**Background**

A car maker's body plants buy clamps for their welding fixtures by framework tender. They need a pneumatic power clamp whose arm swings down onto the sheets, presses them together during welding and swings clear for unloading. Clamps of several makes share one fixture, so the connections are fixed. It is a middle-priced product: cost counts, but a stopped line costs more.

**Goals**

- Clamp with 120 N m at 5 bar, and hold 200 N m with the air off.
- Open 30°, with 1 kg of tooling on the arm. The same body must allow 90° with another arm.
- Open and close in at most 1.5 s each.
- Let a fitter open it without air, using ordinary hand tools.
- Report "open" and "closed" electrically; "closed" only when the arm is truly locked.
- Last 2.5 million clampings.

**Constraints**

- 1,500 a year.
- Mass at most 2.5 kg, arm included.
- At most 270 mm long without the arm, 65 mm wide and 125 mm high, leaving out hoses and cable.
- Body, both sides: two M5 threads and two 6 H7 holes, crosswise on the corners of 25 x 35 mm, and an 8 mm keyway. Top and bottom: four M5 threads on 25 x 35 mm, with a 6 H7 hole midway along each 25 mm side.
- Arm: the pad holder fits a bar 15 mm wide, with 6 H7 holes 90 and 110 mm from the pivot and 7 mm holes at 80 and 100 mm.
- Air: dry and oil-free, 5 bar, 6 bar at most; G1/8 ports to ISO 16030. Valve and throttles are the plant's.
- Electrical: 24 V DC (10 to 30 V), PNP signals, one four-pole A-coded M12 plug to IEC 61076-2-101.
- Weld spatter and grinding dust all round; spot-welding guns close by.

The designer's answer:

**120 N m from a small cylinder**

With the pad 100 mm from the pivot, 120 N m is 1.2 kN on the sheet and 200 N m is 2 kN. I first try a cylinder that pulls straight on a lever. The largest bore that fits a width of 65 is about 60, which gives 1,414 N at 5 bar and needs a lever of 85 mm. With half the tube above it and a bearing below, that is about 131 mm high, over the 125 allowed. It also lets go when the air does.

A toggle solves both. I take a 40 mm bore: 1,257 mm² x 0.5 MPa = 628 N. The rod runs 27.5 mm above the shaft, parallel to the closed arm, and a 22 mm link joins it to a 21 mm crank. At dead centre the link stands upright on a lever of 20.27 mm. Without friction, 628 N gives 120 N m once the link is within about 6° of upright, the last 2.3 mm before dead centre. The price is that the pad must be shimmed to meet the sheet there. The rod then goes 0.6 mm past centre onto a stop, so the work can only push the toggle further shut.

A longer crank would lower the forces, but not within 270 mm. At 35 mm, with the link in proportion, a 90° opening takes 78 mm of stroke instead of 47. Track and cylinder each grow by 31 mm, and the body passes 270.

**Ten kilonewtons in the link**

At 200 N m the link carries 200 / 0.02027 = 9.9 kN, and 5.9 kN at each clamping. The fork on the rod must take that force sideways. A plain slide with friction 0.12 would drag with 710 N, more than the cylinder has, so the cross pin carries a roller at each end on drawn-cup needle bearings. Each roller bears 4.9 kN at most, against a static rating of 6.7.

Under 4.9 kN an 18 mm roller presses on steel with about 1,650 MPa. On aluminium it would be about 1,170, and 7075 starts to yield under a line contact near 840. So a plate of 16MnCr5, case-hardened to 60 HRC, backs the rollers over the last part of the stroke; the rest of the track is the head itself.

The crank pin turns under full load in a bimetal bush 12 x 14 x 8: 9,870 / 96 = 103 MPa, against 140 allowed. The link is 42CrMo4 at 45 HRC. Both pins and the rollers are 100Cr6 at 60 HRC, turned and ground.

**Getting a crank into the head**

The crank reaches 31.5 mm from the shaft's axis and cannot pass through a 22 mm seat. A separate crank on a key would go in, but 200 N m on a 20 mm shaft is 20 kN on a key 13.8 mm long, about 520 MPa in the hub. I mill the crank shaft in one piece from 42CrMo4 and split the head in the shaft's plane. A bearing cap with six M5 screws and two dowels closes it, and the seat is bored with the cap on. The link pushes down with 9.9 kN and the work lifts with 2, so the cap carries 7.9 kN through two lined bushes: 20 MPa.

The shaft ends in 15 mm squares set on edge. Each passes about 100 N m at some 140 MPa of shear. The forked arm has V-notches for them, and two caps clamp it on, so it can be changed without opening the head. Even if the whole 200 N m went through the 10.8 mm of steel under the notches, that is 540 MPa; 42CrMo4 bar, quenched and tempered, yields above 650.

**Head and cylinder**

A steel head would bring the clamp to about 3.1 kg, so head and cap are 7075-T6. At 1,500 a year I mill them from bar; a casting would be weaker just where the rollers' force turns the corner into the crank's room. That corner gets a 3 mm radius.

The tube is drawn 6063, 45 outside, fine-turned inside and anodised. It screws into head and end cap, which needs no tie rods. Even 1 mm of wall sees only 12 MPa at 6 bar. A steel ring under its end in the head is ground until the cap comes tight standing square. The rod is C45, ground and chromed, in a sintered bush with a scraper seal.

An acetal buffer with a polyurethane ring stops the piston at 30°, after 24.1 mm. It is 37.9 mm long without the peg for the ring; a shorter one lets the body open to 105°. The head's port is on both sides, one plugged, so the hose can come from either.

**Opening it without air**

The stop beyond dead centre is the head of a pin that stands 7 mm out of the nose. A hammer blow drives it flush and the fork back 7 mm. The link then leans about 16° the other way and the arm lifts by hand. The next closing stroke pushes the pin out again.

**Knowing that it is locked**

A magnetic switch on the tube could not tell 0.3 mm reliably. I put a steel flag on the fork and two inductive switches on a rail in the head's top slot, 1 mm from it. The closed one trips 0.3 mm before the stroke ends, already past centre; the whole cartridge slides 0.5 mm either way to set that. The open one slides along the rail to suit the angle.

The switch cables run along the rail and up through the flange to a small board with three lamps. Four wires go on to the M12 plug. Housing, wire way and plug block are moulded in PBT-GF30, because their posts, walls and pockets would take many set-ups to mill, and are filled with resin. No cable runs outside.

**Putting it together**

Rod bush, rod seal, release pin and support plate go into the bare head. The fork drops through the top slot, and the rod with its piston screws into it from the cylinder end. Tube and end cap follow. With the head on its top, the crank with its link is laid into the half seats and the cap goes on. Cross pin and rollers enter through the side windows. Then come the buffer, the two steel plates that close the windows, the arm and the cartridge. In service the side plates give access to rollers and cross pin, the circlip to the buffer, and the rod seal comes out from the cylinder side.

**Against the brief**

- 120 N m at 5 bar: to be tested. I estimate 400 to 550 N of thrust with friction and a springy sheet, against 628.
- 200 N m with the air off: to be tested. Link bush, rollers, squares and arm hold by the sums above; the clamp caps with their screws, and the 2.5 mm of bearing cap under the shaft, must still be calculated, and that thin part needs a proof load.
- Opening: 30° met; 90° met, as the body allows 105° with another arm and buffer.
- Tooling of 1 kg: met. It asks 1 N m, and the toggle gives 16 N m fully open.
- Time: met, 24.1 mm at 25 mm/s is 1.0 s. For 90° the plant's throttles must allow 32 mm/s, as the stroke is 47 mm.
- Opening by hand: met by geometry; the blow it takes is to be tested.
- Signals: open and closed are both reported. Whether "closed" keeps within its 0.3 mm, also beside a welding gun, is to be tested, as the switches are ordinary ones; if it fails, types proof against welding fields must replace them.
- Spatter and dust: to be tested. Steel covers close the side windows and the slot, but without seals, and the plastic cartridge stands bare. If dust gets in, the covers need gaskets; if spatter burns the cartridge, it needs a steel hood.
- Life: not met on paper, and still to be tested, with dry, oil-free air for the seals. The needle bearings reach over 5 million turns at 3 kN. The head's corner is the weak spot: I estimate 150 MPa at each clamping against about 157 allowed, and the toggle's landing may add 35, which makes 185. So the nose must become wider, within the 10 mm that the brief leaves; how much has to be worked out, and arm, shaft and cross pin grow with it, as the side plates move outward. Wider nose and new arm are not yet in the model below, and both hold up its release. The release pin's neck is also close to its limit: its stress as the toggle lands must be worked out before release, and the neck made thicker if it won't last.
- Mass: met, 2.05 kg; a nose 10 mm wider, with its arm and shaft, adds about 0.2.
- Size: met, 241 long with release pin and buffer screw, 55 wide over arm and port plug (at most 65 with the wider nose), 111 high with the arm open.
- Connections: not met yet. The pad holder fits only if it lies flat on the arm, which is 15 mm wide only from 88.5 mm outward; the arm's bridge must move more than 12 mm toward the shaft, so that the holder also fits round its bolt at 80 mm, and be lower on top, or it strikes the release pin as the arm opens. Its strength and its gap to the nose are still to be calculated. The end cap's port is the tightest: in a cap 49 mm wide its centre would lie 7 mm from the edge, just enough for a 14 mm sealing ring, but its 15 mm spot face would run 0.5 mm over the edge, so the cap is 51 mm wide. The rest is met as drawn: M5 and 6 H7 holes on 25 x 35 mm on all four faces, an 8 mm keyway on both sides, G1/8 ports, and PNP switches for 10 to 30 V on a four-pole A-coded M12 plug.
- Cost: not costed; it has to be, for 1,500 a year, before release.

One point stays open until the buyer answers. If the work still pushes with 200 N m, opening takes about 635 N. The rod side gives 572 at 5 bar and 686 at 6, so that case needs the higher pressure, and a test even then: 8% in hand is little when much of the 635 N is estimated friction. A question to the buyer: must it open then at 5 bar too? That takes a 45 mm bore, with about 740 N, and a wider head. It also closes with 27% more thrust, for which nose and release pin must be made stronger.

design.py (build123d, millimetres) builds the pieces and their assembly, and ends with product, the parts list, where each made piece names the folder of its shop programs. Its other words: bodies: what moves as one, the first standing still; joins: how the copies of a body hold; joints: a tree, each at 0 in the pose drawn; flexible: thin and springy; stops: copies that meet at the end of a range; loops: pins that close a linkage; couples: gears, screws, belts and cables; cables: drawn only; order: each copy with the way it comes from, and how far; show: about six seconds of the product at work; stands: false if it is held, hung or bolted down; mounted: what a wall, door or bench holds; in_place: wound, tied or threaded where it sits; yearly: how many are made in a year; spec: the ratings, loads, sizes and flows of such a product; drives: what moves each axis; tools: tool points with their payload; tolerances: datums, sizes and fits that matter, by piece. Part 1 of 2:

FILE: design.py
"""Pneumatic toggle clamp, bore 40, with a forked arm that opens 30 degrees and an inductive sensing cartridge.

x runs from the drive shaft toward the cylinder's base, z from the shaft toward the cartridge, y along the shaft.
"""
import math

from build123d import *


# ---- Toggle
ROD_Z = 27.5  # rod axis above the shaft
CRANK_R = 21
LINK_L = 22
OPENING, WIDEST = 30, 105  # set by the buffer; with a shorter buffer and another arm the same body opens to the widest
POSE = 17
PAST_CENTRE = 0.6  # travel of the rod beyond dead centre
CRANK_SHUT = math.degrees(math.asin((ROD_Z - LINK_L) / CRANK_R))


def crank_pin(opening):
    """x and z of the crank pin with the arm open so many degrees."""
    turn = math.radians(CRANK_SHUT + opening)
    return -CRANK_R * math.cos(turn), CRANK_R * math.sin(turn)


def cross_pin(opening):
    """x of the fork's cross pin with the arm open so many degrees."""
    x, z = crank_pin(opening)
    return x + math.sqrt(max(LINK_L**2 - (ROD_Z - z) ** 2, 0))


PIN_LOCKED = cross_pin(0) - PAST_CENTRE

# ---- Threads: pitch and clearance hole
PITCH = {2.5: 0.45, 3: 0.5, 5: 0.8, 6: 1, 8: 1.25}
CLEAR = {2.2: 2.4, 2.5: 2.9, 3: 3.4, 5: 5.5, 6: 6.6}
PORT_D, PORT_PITCH = 9.728, 0.907  # G1/8, ISO 228
PORT_SPOT_D, PORT_SPOT_DEPTH = 15, 0.3
PORT_THREAD, PORT_RUN_OUT = 7.4, 1.4  # full thread by ISO 16030, and the lead of a bottoming tap
PORT_TAP = PORT_SPOT_DEPTH + PORT_THREAD + PORT_RUN_OUT
PORT_DRILL = PORT_TAP + PORT_RUN_OUT
DUCT_D = 4  # air ways
DOWEL_D = 6  # H7, for the fixture's ISO 8734 dowels
EDGE = 0.3  # edge break and lead-in

# ---- Head
NOSE_X, PAD_X, BLOCK_X, HEAD_END = -49, 25, 65, 99
NOSE_W, HEAD_W = 34, 48
TOP_Z, MOUNT_Z, LIP_Z, BOTTOM_Z = 64, 60, -3, -4
NOSE_BEVEL = (21, 18)  # along x and z: the arm's bridge swings past it
PAD_BEVEL = (3, 5)  # clears the arm's heel
HEAD_BLOCK = [(PAD_X, PAD_BEVEL[1]), (PAD_X + PAD_BEVEL[0], 0), (BLOCK_X, 0), (BLOCK_X, BOTTOM_Z), (HEAD_END, BOTTOM_Z), (HEAD_END, TOP_Z), (BLOCK_X, TOP_Z), (BLOCK_X, MOUNT_Z), (PAD_X, MOUNT_Z)]
KEY_X, KEY_W, KEY_DEPTH = 51.5, 8, 3  # locating slot, 8 N9
SIDE_HOLE_X, SIDE_HOLE_Z = (39, 64), (12, 47)
SIDE_TAPS = [(SIDE_HOLE_X[0], SIDE_HOLE_Z[1]), (SIDE_HOLE_X[1], SIDE_HOLE_Z[0])]
SIDE_DOWELS = list(zip(SIDE_HOLE_X, SIDE_HOLE_Z))
FACE_HOLE_X, FACE_HOLE_Y, FACE_HOLE_SPAN = 45, 17.5, 25
FACE_TAPS = [(FACE_HOLE_X + a * FACE_HOLE_SPAN / 2, b * FACE_HOLE_Y) for a in (-1, 1) for b in (-1, 1)]
FACE_DOWELS = [(FACE_HOLE_X, b * FACE_HOLE_Y) for b in (-1, 1)]
MOUNT_M, MOUNT_TAP, MOUNT_DRILL, MOUNT_REAM = 5, 8, 10, 8  # depths
PLATE_X, PLATE_Z = 12, 29.5  # middle of the side plates and their recesses
RECESS_L, RECESS_H, RECESS_R = 100, 27, 4
PLATE_T, PLATE_PLAY = 2, 0.25
PLATE_SCREW = (45.5, 9)  # from the plate's middle, at opposite corners
PLATE_M, PLATE_TAP, PLATE_DRILL = 2.5, 4.8, 5.6  # depths
SLOT_W, SLOT_FROM, SLOT_TO = 16, -9.5, 69  # cartridge slot, open down to the roller track
WELL_TO, WELL_Z = 88, 50  # its shallow end under the flange
TRACK_FROM, TRACK_TO, TRACK_H, TRACK_R = -31, 42, 18.2, 4.5  # roller track
TRACK_TOP = ROD_Z + 9
SUPPORT_L, SUPPORT_W, SUPPORT_T, SUPPORT_LEAD = 22, 29.5, 6, 0.4
SUPPORT_BEVEL = TRACK_R  # clears the round corners of its seat, so the whole back bears
SUPPORT_TO = TRACK_FROM + SUPPORT_L + 0.4
SUPPORT_X, SUPPORT_SCREW_X, SUPPORT_SCREW_Y = (TRACK_FROM + SUPPORT_TO) / 2, -21.5, 11.5
SUPPORT_M, SUPPORT_BORE_D, SUPPORT_SEAT_Z, SUPPORT_TAP, SUPPORT_DRILL = 2.5, 6, 56, 3.2, 3.9  # small, to leave steel over the rollers
CRANK_ROOM_FROM, CRANK_ROOM_TO, CRANK_ROOM_W, CRANK_ROOM_R = -35, 20, 14, 4.5
CRANK_ROOM_BLEND = 3  # round floor corner, where the toggle's load passes the end of the roller track
CRANK_ROOM_Z = TRACK_TOP - TRACK_H + CRANK_ROOM_BLEND
LINK_ROOM_FROM, LINK_ROOM_TO, LINK_ROOM_Z, LINK_ROOM_R = 8, 33, 7, 6.5  # crank and link dip into it at the widest opening
TRACK = [(TRACK_FROM, TRACK_TOP - TRACK_H, TRACK_R), (TRACK_TO, TRACK_TOP - TRACK_H, TRACK_R), (TRACK_TO, TRACK_TOP, TRACK_R),
         (SUPPORT_TO, TRACK_TOP, 0), (SUPPORT_TO, TRACK_TOP + SUPPORT_T, TRACK_R), (TRACK_FROM, TRACK_TOP + SUPPORT_T, TRACK_R)]
HEAD_PORT = (87, 5.5)  # x and z, on both sides
CROSS_DUCT = (86, 7.5)  # joins the two ports
FEED_DUCT_Z = 9.75  # from there to the rod side of the piston
ROD_HOLE_D, BUSH_SEAT_D, BUSH_SEAT_X = 13, 16, 70.5  # the rod bush is pressed onto this shoulder
GLAND_D, GLAND_X, GLAND_L, GLAND_LIP_D = 18, 82.5, 5, 16.4  # the rod seal's own groove, open to the cylinder behind a lip

# ---- Bearing cap
CAP_FROM, CAP_TO, CAP_T, CAP_PLAY = -45, 22, 13.5, 0.1
CAP_ROW_Y = 12
CAP_SCREWS = [(x, side * CAP_ROW_Y) for x in (-39.5, -16, 16.5) for side in (-1, 1)]
CAP_M, CAP_TAP, CAP_DRILL = 5, 10, 12.5  # depths
CAP_SPOT_D, CAP_SPOT_DEPTH = 9, 1.5
CAP_DOWELS = [(-28, side * CAP_ROW_Y) for side in (-1, 1)]
CAP_DOWEL_D, CAP_DOWEL_L, CAP_DOWEL_IN, CAP_DOWEL_PLAY = 4, 10, 6, 0.02  # ISO 8734, pressed so deep into the head, F7 in the cap
CAP_POCKETS = [(CRANK_ROOM_FROM, 16, 4), (CRANK_ROOM_FROM, 0, 8), (-16, 0, 10.5)]  # from, to, depth: room for the crank
STOP_M, STOP_L = 5, 10  # set from outside to take up the link's play at dead centre

# ---- Crank shaft, link, rollers
ARM_W = 54
JOURNAL_D, SEAT_D, SHAFT_BUSH_L = 20, 22, 10
SQUARE, SQUARE_L = 15, 9.7  # h9 across flats; 0.2 longer than the arm's leg is wide
CENTRE_HOLE_D, CENTRE_HOLE_DEPTH = 3.3, 4
CRANK_W, HUB_R, CRANK_ROOT = 13.8, 10.5, 9.5
LINK_W, LINK_GAP, LINK_LEAD = 8, 8.2, 0.5
EYE_R, BIG_EYE_R, LINK_BLEND = 8, 9.5, 6.5
PIN_D, PIN_BUSH_D, PIN_LEAD = 12, 14, 0.4
RUNNING = 0.03  # play of journals, rod and pins
CRANK_PIN_L, STUB_D = 13.5, 10  # the stub's shoulder stops on the far cheek
STUB_PRESS, COLLAR_PRESS = 0.03, 0.01  # the far cheek lies on the anvil and grips; the near one only centres
CROSS_PIN_L, CROSS_PIN_MIDDLE, TRUNNION_D, TRUNNION_R = 29.5, 12.6, 8, 0.5
ROLLER_D, ROLLER_W, ROLLER_Y = 18, 8, 6.8
CUP_PRESS = 0.025  # the roller's bore is R6, for a drawn cup in a thin ring
CUP_D, CUP_WALL, NEEDLE_D, NEEDLES, NEEDLE_PLAY = 12, 0.5, 1.5, 19, 0.01  # drawn cup HN0808 on an h6 trunnion

# ---- Arm and clamp caps
ARM_L, ARM_H, BAR_W = 116, 21, 15
LEG_W, BRIDGE_IN, BRIDGE_OUT, HEEL = 9.5, 72, 82, 22
SHOULDER_R, ROOT_R, FORK_R, ARM_CORNER_R = 3, 6.5, 6.5, 1.2
HEEL_BEVEL, HEEL_R, HEEL_GAP, ARM_EDGE_R = (9.5, 11), 8, 0.8, 1
HEEL_CENTRE = (HEEL - HEEL_BEVEL[0] - HEEL_R * math.tan(math.atan2(HEEL_BEVEL[1], HEEL_BEVEL[0]) / 2), HEEL_R - ARM_H)  # of the blend under the heel
ARM_DOWELS, ARM_BOLTS, ARM_BOLT_D = (110, 90), (100, 80), 7
NOTCH, NOTCH_R = SQUARE / math.sqrt(2), 1  # the cutter leaves this radius in the V
CLAMP_L, CLAMP_EAR, CLAMP_BOSS, CLAMP_H = 42, 8.5, 18, 16
CLAMP_M, CLAMP_SCREW_X, CLAMP_ROOT_R = 6, 15.5, 1.5
LEG_Y = (ARM_W - LEG_W) / 2
ARM_HALF = [(HEEL, ARM_W / 2 - LEG_W, ARM_CORNER_R), (HEEL, ARM_W / 2, ARM_CORNER_R), (-BRIDGE_OUT, ARM_W / 2, SHOULDER_R), (-BRIDGE_OUT, BAR_W / 2, ROOT_R), (-ARM_L, BAR_W / 2, ARM_CORNER_R)]
ARM_PLAN = [(-BRIDGE_IN, ARM_W / 2 - LEG_W, FORK_R), *ARM_HALF, *[(x, -y, r) for x, y, r in reversed(ARM_HALF)], (-BRIDGE_IN, LEG_W - ARM_W / 2, FORK_R)]

# ---- Fork, rod and piston
FORK_L, FORK_W, FORK_GAP_TO, FORK_GAP_R = 34, 13.2, 11.5, 3
FLAG_SCREW_X, FLAG_TAP, FLAG_DRILL, LOCK_SCREW_X = 17, 5.5, 7, 27
FORK_TAP, FORK_DRILL = 12.5, 14.5
ROD_D, ROD_L, ROD_M = 12, 78, 8
FORK_STUD, PISTON_STUD, NECK_D, NECK_L = 10.5, 15.5, 6.2, 2.5
CHROME = 0.01
ROD_GROUND = ROD_D - RUNNING - 2 * CHROME  # f7 once it is plated
ROD_LEAD = (2, 0.7)  # the seal slides over it
DRIVER_SLOT = (1.5, 2)
BORE = 40
PISTON_D, PISTON_L, PISTON_EDGE = 39.6, 16, 0.5
SEAL_ROOT_D, SEAL_AT, SEAL_GROOVE, SEAL_W = 31, 2.5, 3.6, 3.25
BAND_ROOT_D, BAND_AT, BAND_GROOVE, BAND_W = 37, 9, 4.2, 4
NECK_SEAT_D, NECK_SEAT_LEAD, NECK_MOUTH_R, NECK_BLEND_R = 8.6, (1.3, 0.4), 0.2, 1  # lead-in of 17 degrees with rounded edges, ISO 3601-2: its mouth is wider than the O-ring on the rod's neck
ROD_COLLAR_D, ROD_COLLAR_L = NECK_SEAT_D - 0.1, 1.5  # keeps the O-ring off the lead-in, whichever side the air is on
NECK_SEAT_L = ROD_COLLAR_L + NECK_L
SPANNER_D, SPANNER_DEPTH, SPANNER_SPAN = 4, 4, 24
ROD_SEAL_L, ROD_BUSH_L = 4.5, 12

# ---- Cylinder
TUBE_D, TUBE_M, TUBE_PITCH = 45, 44, 1
SOCKET, SOCKET_MOUTH, SOCKET_THREAD = 9, 3.5, 7.5  # depths from the face of head or end cap
MOUTH_D, RELIEF_D = 45.1, 44.2
TUBE_THREAD, TUBE_GROOVE, TUBE_GROOVE_D = 5.5, 2.2, 42.7
TUBE_EDGE, BORE_LEAD = 0.6, (2, 0.6)  # the mouth is wider than the free piston seal
END_X, END_L, END_W, END_H = 162.5, 22.5, 51, 58
TUBE_X = HEAD_END - SOCKET
TUBE_L = END_X + SOCKET - TUBE_X
TIMING_D, TIMING_BORE, TIMING_T, TIMING_SEAT = 42.8, 40.4, 1, 0.6  # the ring under the tube's end clocks the end cap
SOCKET_CORE, SOCKET_FLOOR = round(TUBE_M - 1.08 * TUBE_PITCH, 2), TUBE_X - TIMING_T
END_PORT = (9, -17.5)
END_DUCT, END_DUCT_DEPTH = (9.6, -15.4), 20
DISC_D, DISC_AT, DISC_T, DISC_LEAD = 42, 11.6, 5.2, 1
DISC_RIM, DISC_PLAY, DISC_GROOVE_AT, DISC_GROOVE, DISC_GROOVE_D = 1.2, 0.1, 0.7, 2.1, 37.6
DISC_SEAL_LEAD = (0.9, 0.4)  # the O-ring passes clear of the circlip's groove, and first touches on this cone
DISC_M, DISC_SEAT_D, DISC_SEAT_DEPTH = 6, 10, 1.2
CLIP_T, CLIP_GROOVE, CLIP_GROOVE_D = 1.75, 1.85, 44.5  # DIN 472, 42 x 1.75
CLIP_B, CLIP_LUG, CLIP_GAP, CLIP_HOLE = 4.1, 5.9, 7.1, 2.5
CORD, TUBE_RING, DISC_RING, PISTON_RING, BUFFER_RING = 1.5, 42.5, 37.5, 6, 7  # O-rings, all squeezed by a fifth
BUFFER_D, BUFFER_TAP, BUFFER_DRILL, BUFFER_EDGE = 18, 17.5, 20, 0.5
BUMPER_T, BUMPER_BORE, BUMPER_PEG, BUMPER_GRIP = 5, 8, 4, 0.4  # the elastic ring on the buffer's tip is stretched over a peg
BUFFER_L = round(END_X + DISC_AT - BUMPER_T - (cross_pin(OPENING) + FORK_L + ROD_L + PISTON_L), 1)
PIN_OPEN = END_X + DISC_AT - BUFFER_L - BUMPER_T - PISTON_L - ROD_L - FORK_L

# ---- Release pin: a blow knocks it flush with the nose, and the toggle back over centre
RELEASE_D, RELEASE_PLAY, RELEASE_HEAD_D, RELEASE_OUT, RELEASE_TIP = 6, 0.1, 10, 7, 1.5
RELEASE_NECK_D, RELEASE_NECK_L, RELEASE_NECK_R, RELEASE_RUN_OUT = 4, 1.5, 1, 2  # the closing toggle lands on the pin's head; the neck gives its root a full radius inside the bore
RELEASE_HEAD = round(PIN_LOCKED - EYE_R - TRACK_FROM, 2)
RELEASE_GROOVE_D, RELEASE_GROOVE, ECLIP_T, ECLIP_D = 4, 0.8, 0.7, 9  # DIN 6799, 4
RELEASE_SHANK = TRACK_FROM - NOSE_X + RELEASE_OUT - RELEASE_TIP - RELEASE_GROOVE
ECLIP_ROOM_D, ECLIP_ROOM = 10, 2.6  # the clip sinks into it, so the hammer lands on the head
RELEASE_TRAVEL = RELEASE_OUT - RELEASE_TIP - RELEASE_GROOVE + ECLIP_ROOM

# ---- Sensing cartridge, measured from the middle of its housing on the head's top face
CARTRIDGE_X = 78
DRAFT, SHUT_OFF = 1, 3.5  # degrees on walls, and where the mould's halves meet
FLANGE_FROM, FLANGE_TO, FLANGE_W, FLANGE_T, FLANGE_BEVEL = -12.5, 20.5, 47.6, 4, 1.5
FLANGE_RIM, FLANGE_POCKET = 2, 1.8
FLANGE_SCREW, FLANGE_M = (15, -17.5), 5
FLANGE_SET = 0.5  # the cartridge slides so far either way under its screw, to set the closed signal in place
BACK_LUG = (14, 2.2, 7)  # width, thickness and height of the lug behind the housing
HOUSING_SCREW, INSERT_D, INSERT_L = (4, -1.5), 6, 6
SPIGOT_W, SPIGOT_WALL, SPIGOT_H = 15.6, 1.5, 4.5  # locates the flange in the slot
RAIL_SCREWS, POST_D, PILOT_D = [(-9.5, 5.2), (-3, 5.2)], 5, 1.7
WIRE_WAY, WIRE_WAY_SIZE, SLEEVE_WALL, SLEEVE_L = (-3.9, -0.9), (5.2, 2.6), 1.2, 6.8  # the sleeve keeps the cables off the sheet's edges
HOUSING_L, HOUSING_FROM, HOUSING_TO, HOUSING_H, WALL = 17.2, -22.5, 6.5, 17, 1.8
HOUSING_R, SCREW_SEAT_Z, SCREW_SEAT_D, SCREW_TUBE_D = 2, 14.5, 9.2, 8.2
PANEL_FROM, PANEL_H, PANEL_T = -7, 8.5, 1.2
ARCH_Y, ARCH_W, ARCH_H, HOUSING_EDGE = -18.5, 4.5, 5, 0.8  # the small boss beside the flange screw; the bevel along the near end
LENS_Y, LENS_W, LENS_FROM, LENS_DROP, LENS_SEAT, LENS_T = -14.3, 12, -5.5, 7, 1, 1.1
PRISM = ((0.5, -19), 10, 5, 0.2)  # the triangular facet on the lamp window: middle of its base, width, length, height
WINDOW_X, WINDOW_SIZE = 2.5, (7, 9.6)  # the opening over the lamps
PLUG_Y, PLUG_Z = 13.8, 13.75  # axis of the M12 connector
BLOCK_L, BLOCK_W, BLOCK_WALL, LID_T, LID_RIM = 17.5, 13, 1.8, 1.2, 1
NECK, NECK_BORE, COLLAR_W, COLLAR_T = 6, 3.8, 9, 1.4  # square: the block goes in pointing to the base or upward
SHOULDER_W, COLLAR_PLAY, SHOULDER_PLAY = 11, 0.3, 0.05  # collar and shoulder take the housing's wall between them; play at its rim
M12_D, M12_L, M12_THREAD, M12_TAIL_D, M12_TAIL, M12_BOSS = 12, 16, 12.4, 8, 5, 0.3  # IEC 61076-2-101, A-coded
M12_PINS = [(a * 1.77, b * 1.77) for a, b in ((1, 1), (-1, 1), (-1, -1), (1, -1))]
M12_KEY = (0, 4.15)  # between pins 1 and 2
DUST_CAP_D, DUST_CAP_L, DUST_CAP_RIM_D, DUST_CAP_RIM = 13.6, 12, 16, 1.5
BOARD_Z, BOARD_T, BOARD_SCREW, BOARD_RESTS = 9, 1, (-3.2, -17), [(4.8, -8), (4.8, -18.8)]
BOARD = [(-6.3, -20.2, 0.8), (6.3, -20.2, 0.8), (6.3, -6.2, 0.8), (-0.8, -6.2, 1), (-0.8, 2.7, 0.8), (-6.3, 2.7, 0.8)]
BOARD_PARTS, BOARD_PARTS_H = [((WINDOW_X, -12.6), (5, 11)), ((-3.2, -10), (3, 1.6))], 2.5  # where its lamps, resistors and diodes stand
POUR_SHORT = 0.5  # the resin stays so far under the connector's lid
PAD_COLUMNS, PAD_PITCH, PLUG_PAD_Y = (-4.8, -2.5), 2, -5  # where the leads are soldered
PLUG_PADS = [(PAD_COLUMNS[column], PLUG_PAD_Y - row * PAD_PITCH) for column, row in ((0, 1), (0, 0), (1, 1), (1, 0))]

# ---- Rail, switches and flag, measured from the shaft
SHEET, BEND_R, BEND_RELIEF = 1, 1, 1.5
COVER_Z = TOP_Z - SPIGOT_H - SHEET
COVER_W, COVER_FROM, COVER_TO = 15.5, SLOT_FROM + FLANGE_SET + 0.2, 80
LEDGE_X, LEDGE_Z = SLOT_FROM + 2, COVER_Z - SHEET - 0.05  # carries the front end of rail and cover
SLOT_STEPS = [(SLOT_FROM, WELL_TO, LEDGE_Z), (LEDGE_X, WELL_TO, WELL_Z), (LEDGE_X, SLOT_TO, TRACK_TOP - TRACK_H)]  # from, to, floor
RAIL_FROM, RAIL_LEG_TO, RAIL_Y, RAIL_BOTTOM, RAIL_TOE_Z = -5, 66.5, -3, 40.5, 50
RAIL_W, RAIL_NOSE_TO = SLOT_W - 0.2, 8  # nose and tail lie between the slot's walls, which keep the sensing gap
SWITCH_SIZE, SWITCH_Z, SWITCH_GAP = (14, 6, 10), 46, 1
PEG_X, PEG_D, PEG_L = -4, 3.2, 0.9  # a peg beside the screw runs in the slot and keeps the switch square
FOOT_FROM, FOOT_TO, FOOT_Y, FOOT_R, FOOT_HOLE_D, VANE_FROM, VANE_TOP = 14, 32, -4, 3, 3.2, 24, 50
VANE_Y = RAIL_Y + SHEET + SWITCH_SIZE[1] + SWITCH_GAP
SHUT_LEAD, OPEN_LEAD = PAST_CENTRE / 2, 2  # a switch trips so far before the stroke ends: the closed one only beyond dead centre
SWITCH_SET = 1.5  # each can be set so far either way
SWITCH_SHUT = round(PIN_LOCKED + VANE_FROM + SHUT_LEAD, 1)
SWITCH_OPEN, SWITCH_WIDEST = (round(cross_pin(a) + FOOT_TO - OPEN_LEAD, 1) for a in (OPENING, WIDEST))

LOW = (Align.CENTER, Align.CENTER, Align.MIN)
HIGH = (Align.CENTER, Align.CENTER, Align.MAX)


def outline(corners, plane=Plane.XY):
    """A face on the plane from corners (x, y) or (x, y, radius)."""
    with BuildSketch() as sketch:
        Polygon(*[c[:2] for c in corners], align=None)
        for x, y, *radius in corners:
            if radius and radius[0]:
                fillet(sketch.vertices().sort_by_distance((x, y, 0))[0], radius[0])
    face = sketch.face()
    return plane * (face if face.normal_at().Z > 0 else -face)


def oblong(x0, x1, y0, y1, radius=0):
    """The corners of a rectangle."""
    return [(x0, y0, radius), (x1, y0, radius), (x1, y1, radius), (x0, y1, radius)]


def turned(profile):
    """A solid of revolution about z from corners (diameter, z) or (diameter, z, radius)."""
    with BuildPart() as body:
        revolve(outline([(d / 2, *rest) for d, *rest in profile], Plane.XZ), Axis.Z)
    return body.part


def groove(d, root_d, at, width):
    """The corners (diameter, z) of a groove in a turned profile."""
    return [(d, at), (root_d, at), (root_d, at + width), (d, at + width)]


def hole(d, depth, tapped=0, pitch=None, point=True):
    """The room that a blind hole takes, from z = 0 down: tapped so deep, drilled on at the core size."""
    core = core_d(d, pitch) if tapped else d
    steps = [(d, -tapped), (core, -tapped)] if tapped else []
    return turned([(0, 0), (d, 0), *steps, (core, -depth), (0, -depth - point * core / 2 * math.tan(math.radians(20)))])


def core_d(d, pitch=None):
    """The tap drill for a thread."""
    return round((d - (pitch or PITCH[d])) * 20) / 20


def side_face(side, y):
    """The plane at y on that side of the head, facing outward; its x is the head's x."""
    return Plane((0, side * y, 0), x_dir=(1, 0, 0), z_dir=(0, side, 0))


def on_side(side, y, places):
    """Places (x, z) on a side face, facing outward."""
    return [side_face(side, y).location * Pos(x, -side * z) for x, z in places]


def plate_screws(side):
    """x and z of the two screws of a side plate: the far plate is the near one turned over."""
    return [(PLATE_X + a * PLATE_SCREW[0], PLATE_Z + side * a * PLATE_SCREW[1]) for a in (-1, 1)]


def socket_profile(depth=SOCKET):
    """The bore that takes an end of the tube, as (diameter, depth): mouth for the O-ring, thread, relief."""
    return [(MOUTH_D + 1.2, 0), (MOUTH_D, 1), (MOUTH_D, SOCKET_MOUTH), (TUBE_M, SOCKET_MOUTH), (TUBE_M, SOCKET_THREAD), (RELIEF_D, SOCKET_THREAD), (RELIEF_D, depth)]


def port():
    """The room of a G1/8 port with its spot face."""
    return hole(PORT_D, PORT_DRILL, PORT_TAP, PORT_PITCH, point=False) + hole(PORT_SPOT_D, PORT_SPOT_DEPTH, point=False)


# ---------------------------------------------------------------- head
# The cylinder end as (diameter, depth): from the seat of the timing ring to the lip of the rod seal's groove, and the seat of the rod bush
RING_SEAT = [(SOCKET_CORE, HEAD_END - SOCKET_FLOOR), (GLAND_LIP_D + 0.6, HEAD_END - SOCKET_FLOOR), (GLAND_LIP_D, HEAD_END - SOCKET_FLOOR + 0.6)]
BUSH_SEAT = [(BUSH_SEAT_D + 0.4, HEAD_END - GLAND_X), (BUSH_SEAT_D, HEAD_END - GLAND_X + 0.5), (BUSH_SEAT_D, HEAD_END - BUSH_SEAT_X)]
RELIEF_TO = HEAD_END - SOCKET_FLOOR - TIMING_SEAT


def make_head():
    bevel_x, bevel_z = NOSE_BEVEL
    with BuildPart() as head:
        nose = [(NOSE_X, LIP_Z), (CAP_FROM, LIP_Z), (CAP_FROM, 0), (CAP_TO, 0), (CAP_TO, LIP_Z), (PAD_X, LIP_Z), (PAD_X, 0), (BLOCK_X, 0), (BLOCK_X, MOUNT_Z),
                (PAD_X, MOUNT_Z), (PAD_X, TOP_Z), (NOSE_X + bevel_x, TOP_Z), (NOSE_X, TOP_Z - bevel_z)]
        extrude(outline(nose, Plane.XZ), NOSE_W / 2, both=True)
        extrude(outline(HEAD_BLOCK, Plane.XZ), HEAD_W / 2, both=True)

        # Room for the toggle
        extrude(outline(TRACK, Plane.XZ), HEAD_W / 2, both=True, mode=Mode.SUBTRACT)
        with BuildPart(mode=Mode.SUBTRACT) as room:
            extrude(outline(oblong(CRANK_ROOM_FROM, CRANK_ROOM_TO, -CRANK_ROOM_W / 2, CRANK_ROOM_W / 2, CRANK_ROOM_R)), CRANK_ROOM_Z)
            fillet(room.edges().group_by(Axis.Z)[-1], CRANK_ROOM_BLEND)
        extrude(outline(oblong(LINK_ROOM_FROM, LINK_ROOM_TO, -CRANK_ROOM_W / 2, CRANK_ROOM_W / 2, LINK_ROOM_R), Plane.XY.offset(LINK_ROOM_Z)), TRACK_H, mode=Mode.SUBTRACT)
        for start, end, floor in SLOT_STEPS:
            with BuildSketch(Plane.XY.offset(floor)):
                with Locations(((start + end) / 2, 0)):
                    SlotOverall(end - start, SLOT_W)
            extrude(amount=TOP_Z, mode=Mode.SUBTRACT)
        Cylinder(SEAT_D / 2, NOSE_W, rotation=(90, 0, 0), mode=Mode.SUBTRACT)

        # Side faces: plate recess, locating slot, mounting holes, air port
        for side in (-1, 1):
            with BuildSketch(*on_side(side, NOSE_W / 2 - PLATE_T, [(PLATE_X, PLATE_Z)])):
                RectangleRounded(RECESS_L, RECESS_H, RECESS_R)
            extrude(amount=HEAD_W, mode=Mode.SUBTRACT)
            with Locations(*on_side(side, HEAD_W / 2, [(KEY_X, MOUNT_Z / 2)])):
                Box(KEY_W, MOUNT_Z, KEY_DEPTH, align=HIGH, mode=Mode.SUBTRACT)
            with Locations(*on_side(side, HEAD_W / 2, SIDE_TAPS)):
                add(hole(MOUNT_M, MOUNT_DRILL, MOUNT_TAP), mode=Mode.SUBTRACT)
            with Locations(*on_side(side, HEAD_W / 2, SIDE_DOWELS)):
                add(hole(DOWEL_D, MOUNT_REAM), mode=Mode.SUBTRACT)
            with Locations(*on_side(side, NOSE_W / 2 - PLATE_T, plate_screws(side))):
                add(hole(PLATE_M, PLATE_DRILL, PLATE_TAP), mode=Mode.SUBTRACT)
            with Locations(*on_side(side, HEAD_W / 2, [HEAD_PORT])):
                add(port(), mode=Mode.SUBTRACT)
        with Locations(*on_side(1, 0, [CROSS_DUCT])):
            Cylinder(DUCT_D / 2, HEAD_W, mode=Mode.SUBTRACT)

        # Top and bottom mounting faces
        for face in (Pos(0, 0, MOUNT_Z), Rot(180, 0, 0)):
            with Locations(face):
                with Locations(*FACE_TAPS):
                    add(hole(MOUNT_M, MOUNT_DRILL, MOUNT_TAP), mode=Mode.SUBTRACT)
                with Locations(*FACE_DOWELS):
                    add(hole(DOWEL_D, MOUNT_REAM), mode=Mode.SUBTRACT)
        with Locations(*[(SUPPORT_SCREW_X, side * SUPPORT_SCREW_Y, TOP_Z) for side in (-1, 1)]):
            CounterBoreHole(CLEAR[SUPPORT_M] / 2, SUPPORT_BORE_D / 2, TOP_Z - SUPPORT_SEAT_Z, TOP_Z - TRACK_TOP)
        with Locations((CARTRIDGE_X + FLANGE_SCREW[0], FLANGE_SCREW[1], TOP_Z)):
            add(hole(FLANGE_M, CAP_DRILL, CAP_TAP), mode=Mode.SUBTRACT)
        with Locations(*[Location((x, y, 0), (180, 0, 0)) for x, y in CAP_SCREWS]):
            add(hole(CAP_M, CAP_DRILL, CAP_TAP), mode=Mode.SUBTRACT)
        with Locations(*[Location((x, y, 0), (180, 0, 0)) for x, y in CAP_DOWELS]):
            add(hole(CAP_DOWEL_D, CAP_DOWEL_IN + 1), mode=Mode.SUBTRACT)

        # Cylinder end: tube socket, gland, air way; nose: release pin
        with Locations(Location((HEAD_END, 0, ROD_Z), (0, -90, 0))):
            lip, through = HEAD_END - GLAND_X - GLAND_L, HEAD_END - SLOT_TO + SLOT_W / 2
            add(turned([(0, 0), *socket_profile(RELIEF_TO), (SOCKET_CORE, RELIEF_TO), *RING_SEAT, *groove(GLAND_LIP_D, GLAND_D, lip, GLAND_L)[:3], *BUSH_SEAT,
                        (ROD_HOLE_D, HEAD_END - BUSH_SEAT_X), (ROD_HOLE_D, through), (0, through)]), mode=Mode.SUBTRACT)
        with Locations(Location((SOCKET_FLOOR, 0, FEED_DUCT_Z), (0, 90, 0))):
            add(hole(DUCT_D, SOCKET_FLOOR - CROSS_DUCT[0] + 1), mode=Mode.SUBTRACT)
        with Locations(Location((NOSE_X, 0, ROD_Z), (0, 90, 0))):
            Cylinder(RELEASE_D / 2, TRACK_FROM - NOSE_X, align=LOW, mode=Mode.SUBTRACT)
            Cylinder(ECLIP_ROOM_D / 2, ECLIP_ROOM, align=LOW, mode=Mode.SUBTRACT)
    return head.part


def make_bearing_cap():
    with BuildPart() as cap:
        extrude(outline(oblong(CAP_FROM + CAP_PLAY, CAP_TO - CAP_PLAY, -NOSE_W / 2, NOSE_W / 2)), -CAP_T)
        chamfer(cap.edges().group_by(Axis.Z)[-1].filter_by(Axis.Y), EDGE)
        for start, end, depth in CAP_POCKETS:
            extrude(outline(oblong(start, end, -CRANK_ROOM_W / 2, CRANK_ROOM_W / 2, CRANK_ROOM_R)), -depth, mode=Mode.SUBTRACT)
        Cylinder(SEAT_D / 2, NOSE_W, rotation=(90, 0, 0), mode=Mode.SUBTRACT)
        with Locations(*[Location((x, y, -CAP_T), (180, 0, 0)) for x, y in CAP_SCREWS]):
            CounterBoreHole(CLEAR[CAP_M] / 2, CAP_SPOT_D / 2, CAP_SPOT_DEPTH)
        with Locations((crank_pin(0)[0], 0, 0)):
            Hole(STOP_M / 2)
        with Locations(*CAP_DOWELS):
            add(hole(CAP_DOWEL_D + CAP_DOWEL_PLAY, CAP_DOWEL_L - CAP_DOWEL_IN + 1), mode=Mode.SUBTRACT)
    return cap.part


def make_side_plate():
    with BuildPart() as plate:
        with BuildSketch():
            RectangleRounded(RECESS_L - 2 * PLATE_PLAY, RECESS_H - 2 * PLATE_PLAY, RECESS_R)
        extrude(amount=PLATE_T)
        with Locations(*[(a * PLATE_SCREW[0], -a * PLATE_SCREW[1], PLATE_T) for a in (-1, 1)]):
            CounterSinkHole(CLEAR[PLATE_M] / 2, 2.24 * PLATE_M / 2, counter_sink_angle=90)  # ISO 10642
    return plate.part


def make_support_plate():
    """Takes the rollers' thrust near dead centre; its thickness sets the closed arm's angle"""
    with BuildPart() as plate:
        Box(SUPPORT_L, SUPPORT_W, SUPPORT_T, align=LOW)
        chamfer(plate.edges().group_by(Axis.Z)[-1].filter_by(Axis.Y), SUPPORT_BEVEL)
        chamfer(plate.edges().group_by(Axis.Z)[0].filter_by(Axis.Y), SUPPORT_LEAD)
        with Locations(*[(SUPPORT_SCREW_X - SUPPORT_X, side * SUPPORT_SCREW_Y, SUPPORT_T) for side in (-1, 1)]):
            add(hole(SUPPORT_M, SUPPORT_DRILL, SUPPORT_TAP, point=False), mode=Mode.SUBTRACT)
    return plate.part


RELEASE_NECK = [(RELEASE_NECK_D, 0, RELEASE_NECK_R), (RELEASE_NECK_D, -RELEASE_NECK_L, RELEASE_NECK_R), (RELEASE_D - RELEASE_PLAY, -RELEASE_NECK_L - RELEASE_RUN_OUT)]
RELEASE_PIN = [(0, RELEASE_HEAD), (RELEASE_HEAD_D - 2 * EDGE, RELEASE_HEAD), (RELEASE_HEAD_D, RELEASE_HEAD - EDGE), (RELEASE_HEAD_D, 0), *RELEASE_NECK,
               (RELEASE_D - RELEASE_PLAY, -RELEASE_SHANK), (RELEASE_GROOVE_D, -RELEASE_SHANK), (RELEASE_GROOVE_D, -RELEASE_SHANK - RELEASE_GROOVE), (RELEASE_D - RELEASE_PLAY, -RELEASE_SHANK - RELEASE_GROOVE),
               (RELEASE_D - RELEASE_PLAY, EDGE - RELEASE_SHANK - RELEASE_GROOVE - RELEASE_TIP), (RELEASE_D - RELEASE_PLAY - 2 * EDGE, -RELEASE_SHANK - RELEASE_GROOVE - RELEASE_TIP), (0, -RELEASE_SHANK - RELEASE_GROOVE - RELEASE_TIP)]


def make_release_pin():
    with BuildPart() as pin:
        add(turned(RELEASE_PIN))
    return pin.part


# ---------------------------------------------------------------- toggle
def make_crank_shaft():
    """Axis z, crank along -x."""
    with BuildPart() as shaft:
        with BuildSketch():
            with Locations((-CRANK_R / 2, 0)):
                SlotCenterToCenter(CRANK_R, 2 * HUB_R)
        extrude(amount=CRANK_W / 2, both=True)
        with Locations((-CRANK_ROOT, 0)):
            Box(2 * CRANK_R, 2 * CRANK_R, LINK_GAP, align=(Align.MAX, Align.CENTER, Align.CENTER), mode=Mode.SUBTRACT)
        with Locations((-CRANK_R, 0)):
            Hole(STUB_D / 2)
        with Locations((-CRANK_R, 0, CRANK_W / 2)):
            CounterSinkHole(PIN_D / 2, PIN_D / 2 + EDGE, CRANK_W / 2, 90)
        for end in (Plane.XY, Plane.XY.reverse()):
            with BuildSketch(end.offset(CRANK_W / 2)):
                Circle((JOURNAL_D - RUNNING) / 2)
            extrude(amount=(ARM_W - CRANK_W) / 2)
        with BuildSketch(Plane.XY.offset(ARM_W / 2 - SQUARE_L), Plane.XY.offset(-ARM_W / 2)):
            Circle(JOURNAL_D)
            Rectangle(SQUARE, SQUARE, rotation=45 + CRANK_SHUT, mode=Mode.SUBTRACT)
        extrude(amount=SQUARE_L, mode=Mode.SUBTRACT)
        with Locations(Pos(0, 0, ARM_W / 2), Location((0, 0, -ARM_W / 2), (180, 0, 0))):
            add(hole(CENTRE_HOLE_D, CENTRE_HOLE_DEPTH), mode=Mode.SUBTRACT)
    return shaft.part


def make_link():
    """The big eye, with its bush, lies at -x; the cross pin turns with the small one"""
    with BuildPart() as link:
        with BuildSketch() as flat:
            SlotCenterToCenter(LINK_L, 2 * EYE_R)
            with Locations((-LINK_L / 2, 0)):
                Circle(BIG_EYE_R)
            fillet([v for v in flat.vertices() if abs(abs(v.Y) - EYE_R) < 1e-6 and v.X < 0], LINK_BLEND)
        extrude(amount=LINK_W / 2, both=True)
        chamfer(link.faces().filter_by(Axis.Z).edges(), LINK_LEAD)  # leads it into the fork and the crank
        for x, bore in ((-LINK_L / 2, PIN_BUSH_D), (LINK_L / 2, PIN_D)):
            with Locations((x, 0)):
                Hole(bore / 2)
        chamfer(link.edges().filter_by(GeomType.CIRCLE).filter_by(lambda e: e.is_closed), EDGE)
    return link.part


# The crank pin's diameters with their ends, from the far side: stub, journal, collar
CRANK_PIN = [(STUB_D + STUB_PRESS, -CRANK_PIN_L / 2, -LINK_GAP / 2), (PIN_D - RUNNING, -LINK_GAP / 2, LINK_GAP / 2), (PIN_D + COLLAR_PRESS, LINK_GAP / 2, CRANK_PIN_L / 2)]


def make_crank_pin():
    """Pressed in from the near side until its shoulder meets the far cheek"""
    with BuildPart() as pin:
        add(turned([(0, -CRANK_PIN_L / 2), *[(d, z) for d, *ends in CRANK_PIN for z in ends], (0, CRANK_PIN_L / 2)]))
        rims = pin.edges().filter_by(GeomType.CIRCLE).group_by(Axis.Z)
        chamfer([*rims[0], rims[1].sort_by(SortBy.RADIUS)[-1], *rims[-1]], EDGE)
    return pin.part


def make_cross_pin():
    """Floats in the fork between the side plates, and pushes out by hand; the needles run on its trunnions"""
    with BuildPart() as pin:
        Cylinder((PIN_D - RUNNING) / 2, CROSS_PIN_MIDDLE)
        Cylinder((TRUNNION_D - NEEDLE_PLAY) / 2, CROSS_PIN_L)
        rims = pin.edges().filter_by(GeomType.CIRCLE)
        roots = [e for e in rims if e.radius < TRUNNION_D / 2 and abs(e.center().Z) < CROSS_PIN_MIDDLE]
        chamfer([e for e in rims if e not in roots], PIN_LEAD)
        fillet(roots, TRUNNION_R)
    return pin.part


def make_roller():
    with BuildPart() as roller:
        Cylinder(ROLLER_D / 2, ROLLER_W, align=LOW)
        Hole((CUP_D - CUP_PRESS) / 2)
        chamfer(roller.edges().filter_by(GeomType.CIRCLE), EDGE)
    return roller.part


def make_fork():
    """The cross pin lies along y through the origin, the rod along +x."""
    with BuildPart() as fork:
        with BuildSketch(Plane.XZ):
            Circle(EYE_R)
            Rectangle(FORK_L, 2 * EYE_R, align=(Align.MIN, Align.CENTER))
            Circle(PIN_D / 2, mode=Mode.SUBTRACT)
        extrude(amount=FORK_W / 2, both=True)
        chamfer(fork.edges().filter_by(GeomType.CIRCLE).filter_by(lambda e: e.is_closed), EDGE)
        extrude(outline(oblong(-2 * EYE_R, FORK_GAP_TO, -LINK_GAP / 2, LINK_GAP / 2, FORK_GAP_R)), EYE_R, both=True, mode=Mode.SUBTRACT)
        with Locations(Location((FORK_L, 0, 0), (0, 90, 0))):
            add(hole(ROD_M, FORK_DRILL, FORK_TAP, point=False), mode=Mode.SUBTRACT)
        with Locations((FLAG_SCREW_X, 0, EYE_R)):
            add(hole(3, FLAG_DRILL, FLAG_TAP), mode=Mode.SUBTRACT)
        with Locations((LOCK_SCREW_X, 0, EYE_R)):
            Hole(3 / 2, EYE_R)
    return fork.part


# ---------------------------------------------------------------- arm
def notch(way):
    """The V that takes half of the shaft's square."""
    return outline([(-NOTCH, 0), (0, way * NOTCH, NOTCH_R), (NOTCH, 0)], Plane.XZ)


def make_arm():
    """Closed: the tool face lies on z = 0, the shaft along y through the origin."""
    with BuildPart() as arm:
        extrude(outline(ARM_PLAN), -ARM_H)
        fillet(arm.faces().filter_by(Axis.Z).edges(), ARM_EDGE_R)
        extrude(notch(-1), ARM_W / 2, both=True, mode=Mode.SUBTRACT)
        run, rise = HEEL_BEVEL
        side = [(-2 * ARM_L, -ARM_H), (HEEL - run, -ARM_H, HEEL_R), (HEEL + run, 2 * rise - ARM_H), (-2 * ARM_L, 2 * rise - ARM_H)]
        extrude(outline(side, Plane.XZ), ARM_W, both=True, mode=Mode.INTERSECT)
        extrude(outline(oblong(0, HEEL, -ARM_W / 2, ARM_W / 2)), -HEEL_GAP, mode=Mode.SUBTRACT)  # the heel's screws draw the caps onto the squares
        with GridLocations(2 * CLAMP_SCREW_X, 2 * LEG_Y, 2, 2):
            Hole(CLAMP_M / 2)
        with Locations(*[(-u, 0) for u in ARM_DOWELS]):
            Hole(DOWEL_D / 2)
        with Locations(*[(-u, 0) for u in ARM_BOLTS]):
            Hole(ARM_BOLT_D / 2)
    return arm.part


def make_clamp_cap():
    with BuildPart() as cap:
        Box(CLAMP_L, LEG_W, CLAMP_EAR, align=LOW)
        Box(CLAMP_BOSS, LEG_W, CLAMP_H, align=LOW)
        fillet(cap.edges().filter_by(Axis.Y).group_by(Axis.Z)[1].sort_by(Axis.X)[1:3], CLAMP_ROOT_R)
        extrude(notch(1), LEG_W / 2, both=True, mode=Mode.SUBTRACT)
        with GridLocations(2 * CLAMP_SCREW_X, 0, 2, 1):
            Hole(CLEAR[CLAMP_M] / 2)
    return cap.part


# ---------------------------------------------------------------- cylinder
def rod_stud(tip, foot):
    """A threaded stud and its neck as (diameter, distance from the rod's shoulder), from the tip inward."""
    return [(ROD_M - 2, tip), (ROD_M, tip - 1), (ROD_M, foot + NECK_L), (NECK_D, foot + NECK_L), (NECK_D, foot)]


# Only the fork's end passes through the rod seal; the piston's end keeps a wide shoulder for the aluminium to bear on
FORK_END = [*rod_stud(FORK_STUD, 0), (ROD_GROUND - 2 * ROD_LEAD[1], 0), (ROD_GROUND, -ROD_LEAD[0])]
PISTON_END = [*rod_stud(PISTON_STUD, ROD_COLLAR_L), (ROD_COLLAR_D, ROD_COLLAR_L), (ROD_COLLAR_D, 0), (ROD_GROUND - 2 * EDGE, 0), (ROD_GROUND, -EDGE)]
# The piston's seat for the O-ring as (diameter, depth), from its mouth inward
NECK_SEAT = [(NECK_SEAT_D + 2 * NECK_SEAT_LEAD[1], 0, NECK_MOUTH_R), (NECK_SEAT_D, NECK_SEAT_LEAD[0], NECK_BLEND_R), (NECK_SEAT_D, NECK_SEAT_L)]


def make_piston_rod():
    """From the fork's shoulder at z = 0 to the piston's"""
    with BuildPart() as rod:
        add(turned([(0, -FORK_STUD), *[(d, -z) for d, z in FORK_END], *[(d, ROD_L + z) for d, z in reversed(PISTON_END)], (0, ROD_L + PISTON_STUD)]))
        with Locations((0, 0, ROD_L + PISTON_STUD)):
            Box(ROD_D, *DRIVER_SLOT, align=HIGH, mode=Mode.SUBTRACT)
    return rod.part


def make_piston():
    with BuildPart() as piston:
        add(turned([(PISTON_D - 2 * PISTON_EDGE, 0), (PISTON_D, PISTON_EDGE), *groove(PISTON_D, SEAL_ROOT_D, SEAL_AT, SEAL_GROOVE), *groove(PISTON_D, BAND_ROOT_D, BAND_AT, BAND_GROOVE),
                    (PISTON_D, PISTON_L - PISTON_EDGE), (PISTON_D - 2 * PISTON_EDGE, PISTON_L), (ROD_M, PISTON_L), (ROD_M, NECK_SEAT_L), *reversed(NECK_SEAT)]))
        with Locations(*[(side * SPANNER_SPAN / 2, 0, PISTON_L) for side in (-1, 1)]):
            add(hole(SPANNER_D, SPANNER_DEPTH), mode=Mode.SUBTRACT)
    return piston.part


def make_cylinder_tube():
    end = [(BORE, BORE_LEAD[0]), (BORE + 2 * BORE_LEAD[1], 0), (TUBE_M - 2 * TUBE_EDGE, 0), (TUBE_M, TUBE_EDGE), *groove(TUBE_M, TUBE_GROOVE_D, TUBE_THREAD, TUBE_GROOVE)[:3], (TUBE_D, TUBE_THREAD + TUBE_GROOVE)]
    with BuildPart() as tube:
        add(turned([*end, *[(d, TUBE_L - z) for d, z in reversed(end)]]))
    return tube.part


def make_timing_ring():
    """Ground to suit, within 0.1, so that the end cap comes tight where it stands square with the head"""
    with BuildPart() as ring:
        Cylinder(TIMING_D / 2, TIMING_T, align=LOW)
        Hole(TIMING_BORE / 2)
    return ring.part


DISC_SEAT = DISC_AT + DISC_T - DISC_RIM  # the shoulder in the end cap that the disc's rim lies on
DISC_CONE = [(BORE, DISC_SEAT - DISC_SEAL_LEAD[0]), (BORE + 2 * DISC_SEAL_LEAD[1], DISC_SEAT)]


def make_end_cap():
    """The tube enters at x = 0, on the x axis."""
    with BuildPart() as cap:
        extrude(outline(oblong(-END_W / 2, END_W / 2, -END_H / 2, END_H / 2), Plane.YZ), END_L)
        clip = DISC_AT + DISC_T
        with Locations(Rot(0, 90, 0)):
            add(turned([(0, 0), *socket_profile(), (BORE, SOCKET), *DISC_CONE, (DISC_D, DISC_SEAT), *groove(DISC_D, CLIP_GROOVE_D, clip, CLIP_GROOVE),
                        (DISC_D, END_L - DISC_LEAD), (DISC_D + 2 * DISC_LEAD, END_L), (0, END_L)]), mode=Mode.SUBTRACT)
        with Locations((*END_PORT, END_H / 2)):
            add(port(), mode=Mode.SUBTRACT)
        with Locations((*END_DUCT, END_H / 2)):
            add(hole(DUCT_D, END_DUCT_DEPTH), mode=Mode.SUBTRACT)
    return cap.part


def make_base_disc():
    """Its inner face lies on z = 0."""
    plug, rim = BORE - DISC_PLAY, DISC_D - 2 * DISC_PLAY
    with BuildPart() as disc:
        add(turned([(DISC_SEAT_D, 0), (plug - 2 * EDGE, 0), (plug, EDGE), *groove(plug, DISC_GROOVE_D, DISC_GROOVE_AT, DISC_GROOVE), (plug, DISC_T - DISC_RIM), (rim, DISC_T - DISC_RIM), (rim, DISC_T),
                    (CLEAR[DISC_M], DISC_T), (CLEAR[DISC_M], DISC_SEAT_DEPTH), (DISC_SEAT_D, DISC_SEAT_DEPTH)]))
    return disc.part


def make_opening_buffer():
    """Its length sets the opening angle"""
    with BuildPart() as buffer:
        Cylinder(BUFFER_D / 2, BUFFER_L, align=HIGH)
        Cylinder((BUMPER_BORE + BUMPER_GRIP) / 2, BUFFER_L + BUMPER_PEG, align=HIGH)
        rims = buffer.edges().filter_by(GeomType.CIRCLE).group_by(Axis.Z)
        chamfer([*rims[0], *rims[-1]], BUFFER_EDGE)
        add(hole(DISC_M, BUFFER_DRILL, BUFFER_TAP), mode=Mode.SUBTRACT)
    return buffer.part


# ---------------------------------------------------------------- sensing cartridge
def drafted(corners, z, height, draft=DRAFT):
    """A prism that narrows as it leaves the plane at z; a negative height goes down."""
    with BuildPart() as prism:
        extrude(outline(corners, Plane.XY.offset(z)), abs(height), dir=(0, 0, math.copysign(1, height)), taper=draft)
    return prism.part


def stub(d, at, z, height, draft=DRAFT):
    """A round boss or core pin that narrows as it leaves the plane at z."""
    return Pos(*at, z) * turned([(0, 0), (d, 0), (d - 2 * abs(height) * math.tan(math.radians(draft)), height), (0, height)])

def centred(at, size, radius=0):
    return oblong(at[0] - size[0] / 2, at[0] + size[0] / 2, at[1] - size[1] / 2, at[1] + size[1] / 2, radius)


SLEEVE = centred(WIRE_WAY, [v + 2 * SLEEVE_WALL for v in WIRE_WAY_SIZE], 1 + SLEEVE_WALL)


def flange_pocket():
    """Cores the flange out from below"""
    return drafted(oblong(FLANGE_FROM + FLANGE_RIM, FLANGE_TO - FLANGE_RIM - 0.5, FLANGE_RIM - FLANGE_W / 2, FLANGE_W / 2 - FLANGE_RIM, 1.5), 0, FLANGE_POCKET)


def flange_slot(width):
    """The slot for the flange's screw."""
    with BuildPart() as slot:
        with BuildSketch(Plane.XY.offset(FLANGE_T)):
            with Locations(FLANGE_SCREW):
                SlotCenterToCenter(2 * FLANGE_SET, width)
        extrude(amount=-FLANGE_T, taper=0.7)
    return slot.part


def notch_half(z):
    """Half the width of the housing's notch for the connector block's neck, at a height over the head."""
    return NECK / 2 + 0.1 + (PLUG_Z + NECK / 2 - z) * math.tan(math.radians(SHUT_OFF))


def make_cartridge_flange():
    with BuildPart() as flange:
        add(drafted(oblong(FLANGE_FROM, FLANGE_TO, -FLANGE_W / 2, FLANGE_W / 2, 0.5), 0, FLANGE_T))
        bevel = [(FLANGE_TO - 2 * FLANGE_BEVEL, FLANGE_T + FLANGE_BEVEL), (FLANGE_TO + FLANGE_BEVEL, FLANGE_T - 2 * FLANGE_BEVEL), (FLANGE_TO + FLANGE_BEVEL, FLANGE_T + FLANGE_BEVEL)]
        extrude(outline(bevel, Plane.XZ), FLANGE_W, both=True, mode=Mode.SUBTRACT)
        add(flange_pocket(), mode=Mode.SUBTRACT)

        # Underside: screw pad, spigot, bosses
        extrude(outline(oblong(FLANGE_SCREW[0] - 4.5, FLANGE_TO - 1, 1 - FLANGE_W / 2, FLANGE_SCREW[1] + 4.5, 1.5)), FLANGE_POCKET)
        add(drafted(oblong(FLANGE_FROM + 0.3, FLANGE_FROM + FLANGE_RIM + 0.2, -SPIGOT_W / 2, SPIGOT_W / 2), FLANGE_POCKET, -FLANGE_POCKET - SPIGOT_H))
        add(drafted(oblong(FLANGE_FROM + 1, -2, -SPIGOT_W / 2, SPIGOT_WALL - SPIGOT_W / 2), FLANGE_POCKET, -FLANGE_POCKET - SPIGOT_H / 2))
        add(stub(9.5, HOUSING_SCREW, FLANGE_POCKET, FLANGE_T - INSERT_L - FLANGE_POCKET))
        add(drafted(SLEEVE, FLANGE_POCKET, -FLANGE_POCKET - SLEEVE_L, 0.6))
        for at in RAIL_SCREWS:
            add(stub(POST_D, at, FLANGE_POCKET, -FLANGE_POCKET - SPIGOT_H))
            add(stub(PILOT_D, at, -SPIGOT_H, SPIGOT_H + FLANGE_POCKET, 0.5), mode=Mode.SUBTRACT)

        # Top: seat and gusset for the connector block, tongue and lip for the housing, posts for the board
        add(drafted(centred((0, PLUG_Y), (BLOCK_L - 1.5, BLOCK_W - 1.5), 1), FLANGE_T, PLUG_Z - BLOCK_L / 2 - FLANGE_T))
        gusset = [(BLOCK_L / 2 + 0.2, FLANGE_T), (BLOCK_L / 2 + 4.5, FLANGE_T), (BLOCK_L / 2 + 1, FLANGE_T + 3), (BLOCK_L / 2 + 0.3, FLANGE_T + 3)]
        extrude(outline(gusset, Plane.XZ.offset(BLOCK_W / 2 - PLUG_Y)), -1.3)
        sill = PLUG_Z - NECK / 2
        tongue = [(side * (notch_half(z) - 0.05), z) for side, z in ((-1, FLANGE_T), (1, FLANGE_T), (1, sill), (-1, sill))]
        add(drafted(oblong(-NECK, NECK, HOUSING_TO - WALL + 0.1, HOUSING_TO - 0.1), FLANGE_T, sill - FLANGE_T) & Solid.extrude(outline(tongue, Plane.XZ), (0, HOUSING_TO, 0)))
        width, thickness, height = BACK_LUG
        add(drafted(oblong(FLANGE_FROM + 0.3, FLANGE_FROM + 0.3 + thickness, -width / 2, width / 2, 0.5), FLANGE_T, height))
        add(drafted(oblong(0.5, HOUSING_L / 2 - WALL - 0.2, HOUSING_FROM + WALL + 0.15, HOUSING_FROM + WALL + 1.35), FLANGE_T, 2))
        add(stub(POST_D, BOARD_SCREW, FLANGE_T, BOARD_Z - FLANGE_T))
        for at in BOARD_RESTS:
            add(stub(2, at, FLANGE_T, BOARD_Z - FLANGE_T))

        add(stub(PILOT_D, BOARD_SCREW, BOARD_Z, 2.8 - BOARD_Z, 0.5), mode=Mode.SUBTRACT)
        add(flange_slot(CLEAR[FLANGE_M] + 0.1), mode=Mode.SUBTRACT)
        with Locations((*HOUSING_SCREW, FLANGE_T)):
            Hole(INSERT_D / 2, INSERT_L)
        for height in (FLANGE_T, -SLEEVE_L):
            add(drafted(centred(WIRE_WAY, WIRE_WAY_SIZE, 1), 0, height, -0.6), mode=Mode.SUBTRACT)
    return flange.part


def housing_skin(under=0):
    """The housing's outside, or what lies so far under it, standing on z = 0."""
    with BuildPart() as skin:
        add(drafted(oblong(under - HOUSING_L / 2, HOUSING_L / 2 - under, HOUSING_FROM + under, HOUSING_TO - under), 0, HOUSING_H - under))
        fillet(skin.edges().group_by(Axis.Z)[-1].sort_by(Axis.X)[-1], max(HOUSING_R - under, 0.5))
    return skin.part


def lens_zone(play, draft):
    """Where the lamp window lies on the housing."""
    corners = oblong(LENS_FROM - play, HOUSING_L, LENS_Y - LENS_W / 2 - play, LENS_Y + LENS_W / 2 + play)
    with BuildPart() as zone:
        add(drafted(corners, HOUSING_H - LENS_DROP - play, LENS_DROP + 1, draft))
        add(housing_skin(LENS_SEAT), mode=Mode.SUBTRACT)
    return zone.part


def housing_room():
    """The inside of the housing, with the notch for the connector block's neck"""
    x, y = HOUSING_SCREW
    with BuildPart() as room:
        add(housing_skin(WALL))
        for half, height in ((SCREW_TUBE_D / 2, HOUSING_H), (SCREW_SEAT_D / 2 + 1.2, HOUSING_H - SCREW_SEAT_Z + 1.6)):  # the screw's tube, and the cup for its head
            corners = [(x - half, y - half, half - 0.01), (HOUSING_L, y - half), (HOUSING_L, y + half), (x - half, y + half, half - 0.01)]
            add(drafted(corners, HOUSING_H, -height, 0.5), mode=Mode.SUBTRACT)
        notch_h = PLUG_Z + NECK / 2 - FLANGE_T
        add(drafted(oblong(-NECK / 2 - 0.1, NECK / 2 + 0.1, HOUSING_TO - WALL - 1, HOUSING_TO), notch_h, -notch_h, -SHUT_OFF))
    return room.part


def make_cartridge_housing():
    """Stands on z = 0, on the flange."""
    x, y = HOUSING_SCREW
    with BuildPart() as housing:
        add(housing_skin())
        add(drafted(oblong(HOUSING_L / 2 - 1, HOUSING_L / 2 + PANEL_T - 0.3, PANEL_FROM, HOUSING_TO - 0.6), 0, PANEL_H))
        add(drafted(oblong(-HOUSING_L / 2 - PANEL_T, 1 - HOUSING_L / 2, HOUSING_FROM + 1.5, HOUSING_TO - 1.5), 0, PANEL_H + 1))
        arch = [(ARCH_Y - ARCH_W / 2 - 0.1, 0), (ARCH_Y + ARCH_W / 2 + 0.1, 0), (ARCH_Y + ARCH_W / 2, ARCH_H, ARCH_W / 2 - 0.05), (ARCH_Y - ARCH_W / 2, ARCH_H, ARCH_W / 2 - 0.05)]
        add(drafted(oblong(0, HOUSING_L / 2 + PANEL_T - 0.3, HOUSING_FROM, 0), 0, ARCH_H + 1) & Solid.extrude(outline(arch, Plane.YZ), (HOUSING_L, 0, 0)))
        top = HOUSING_FROM + HOUSING_H * math.tan(math.radians(DRAFT))
        bevel = [(top - HOUSING_EDGE, HOUSING_H - 2 * HOUSING_EDGE), (top + 2 * HOUSING_EDGE, HOUSING_H + HOUSING_EDGE), (top - HOUSING_EDGE, HOUSING_H + HOUSING_EDGE)]
        extrude(outline(bevel, Plane.YZ), HOUSING_L, both=True, mode=Mode.SUBTRACT)
        add(housing_room(), mode=Mode.SUBTRACT)
        add(lens_zone(0.05, -DRAFT), mode=Mode.SUBTRACT)
        add(drafted(centred((WINDOW_X, LENS_Y), WINDOW_SIZE, 1), HOUSING_H, -WALL - 0.5), mode=Mode.SUBTRACT)
        add(stub(SCREW_SEAT_D, HOUSING_SCREW, HOUSING_H, SCREW_SEAT_Z - HOUSING_H), mode=Mode.SUBTRACT)
        add(drafted(oblong(x, HOUSING_L, y - 3.2, y + 3.2), HOUSING_H, SCREW_SEAT_Z - HOUSING_H), mode=Mode.SUBTRACT)
        add(stub(CLEAR[FLANGE_M] + 0.1, HOUSING_SCREW, SCREW_SEAT_Z, -SCREW_SEAT_Z, 0.6), mode=Mode.SUBTRACT)
    return housing.part


def make_lamp_window():
    with BuildPart() as window:
        add(housing_skin(LENS_SEAT - LENS_T))
        add(lens_zone(0, DRAFT), mode=Mode.INTERSECT)
        (x, y), width, length, height = PRISM
        add(drafted([(x - width / 2, y), (x + width / 2, y), (x, y + length)], HOUSING_H + LENS_T - LENS_SEAT, height, 30))
    return window.part
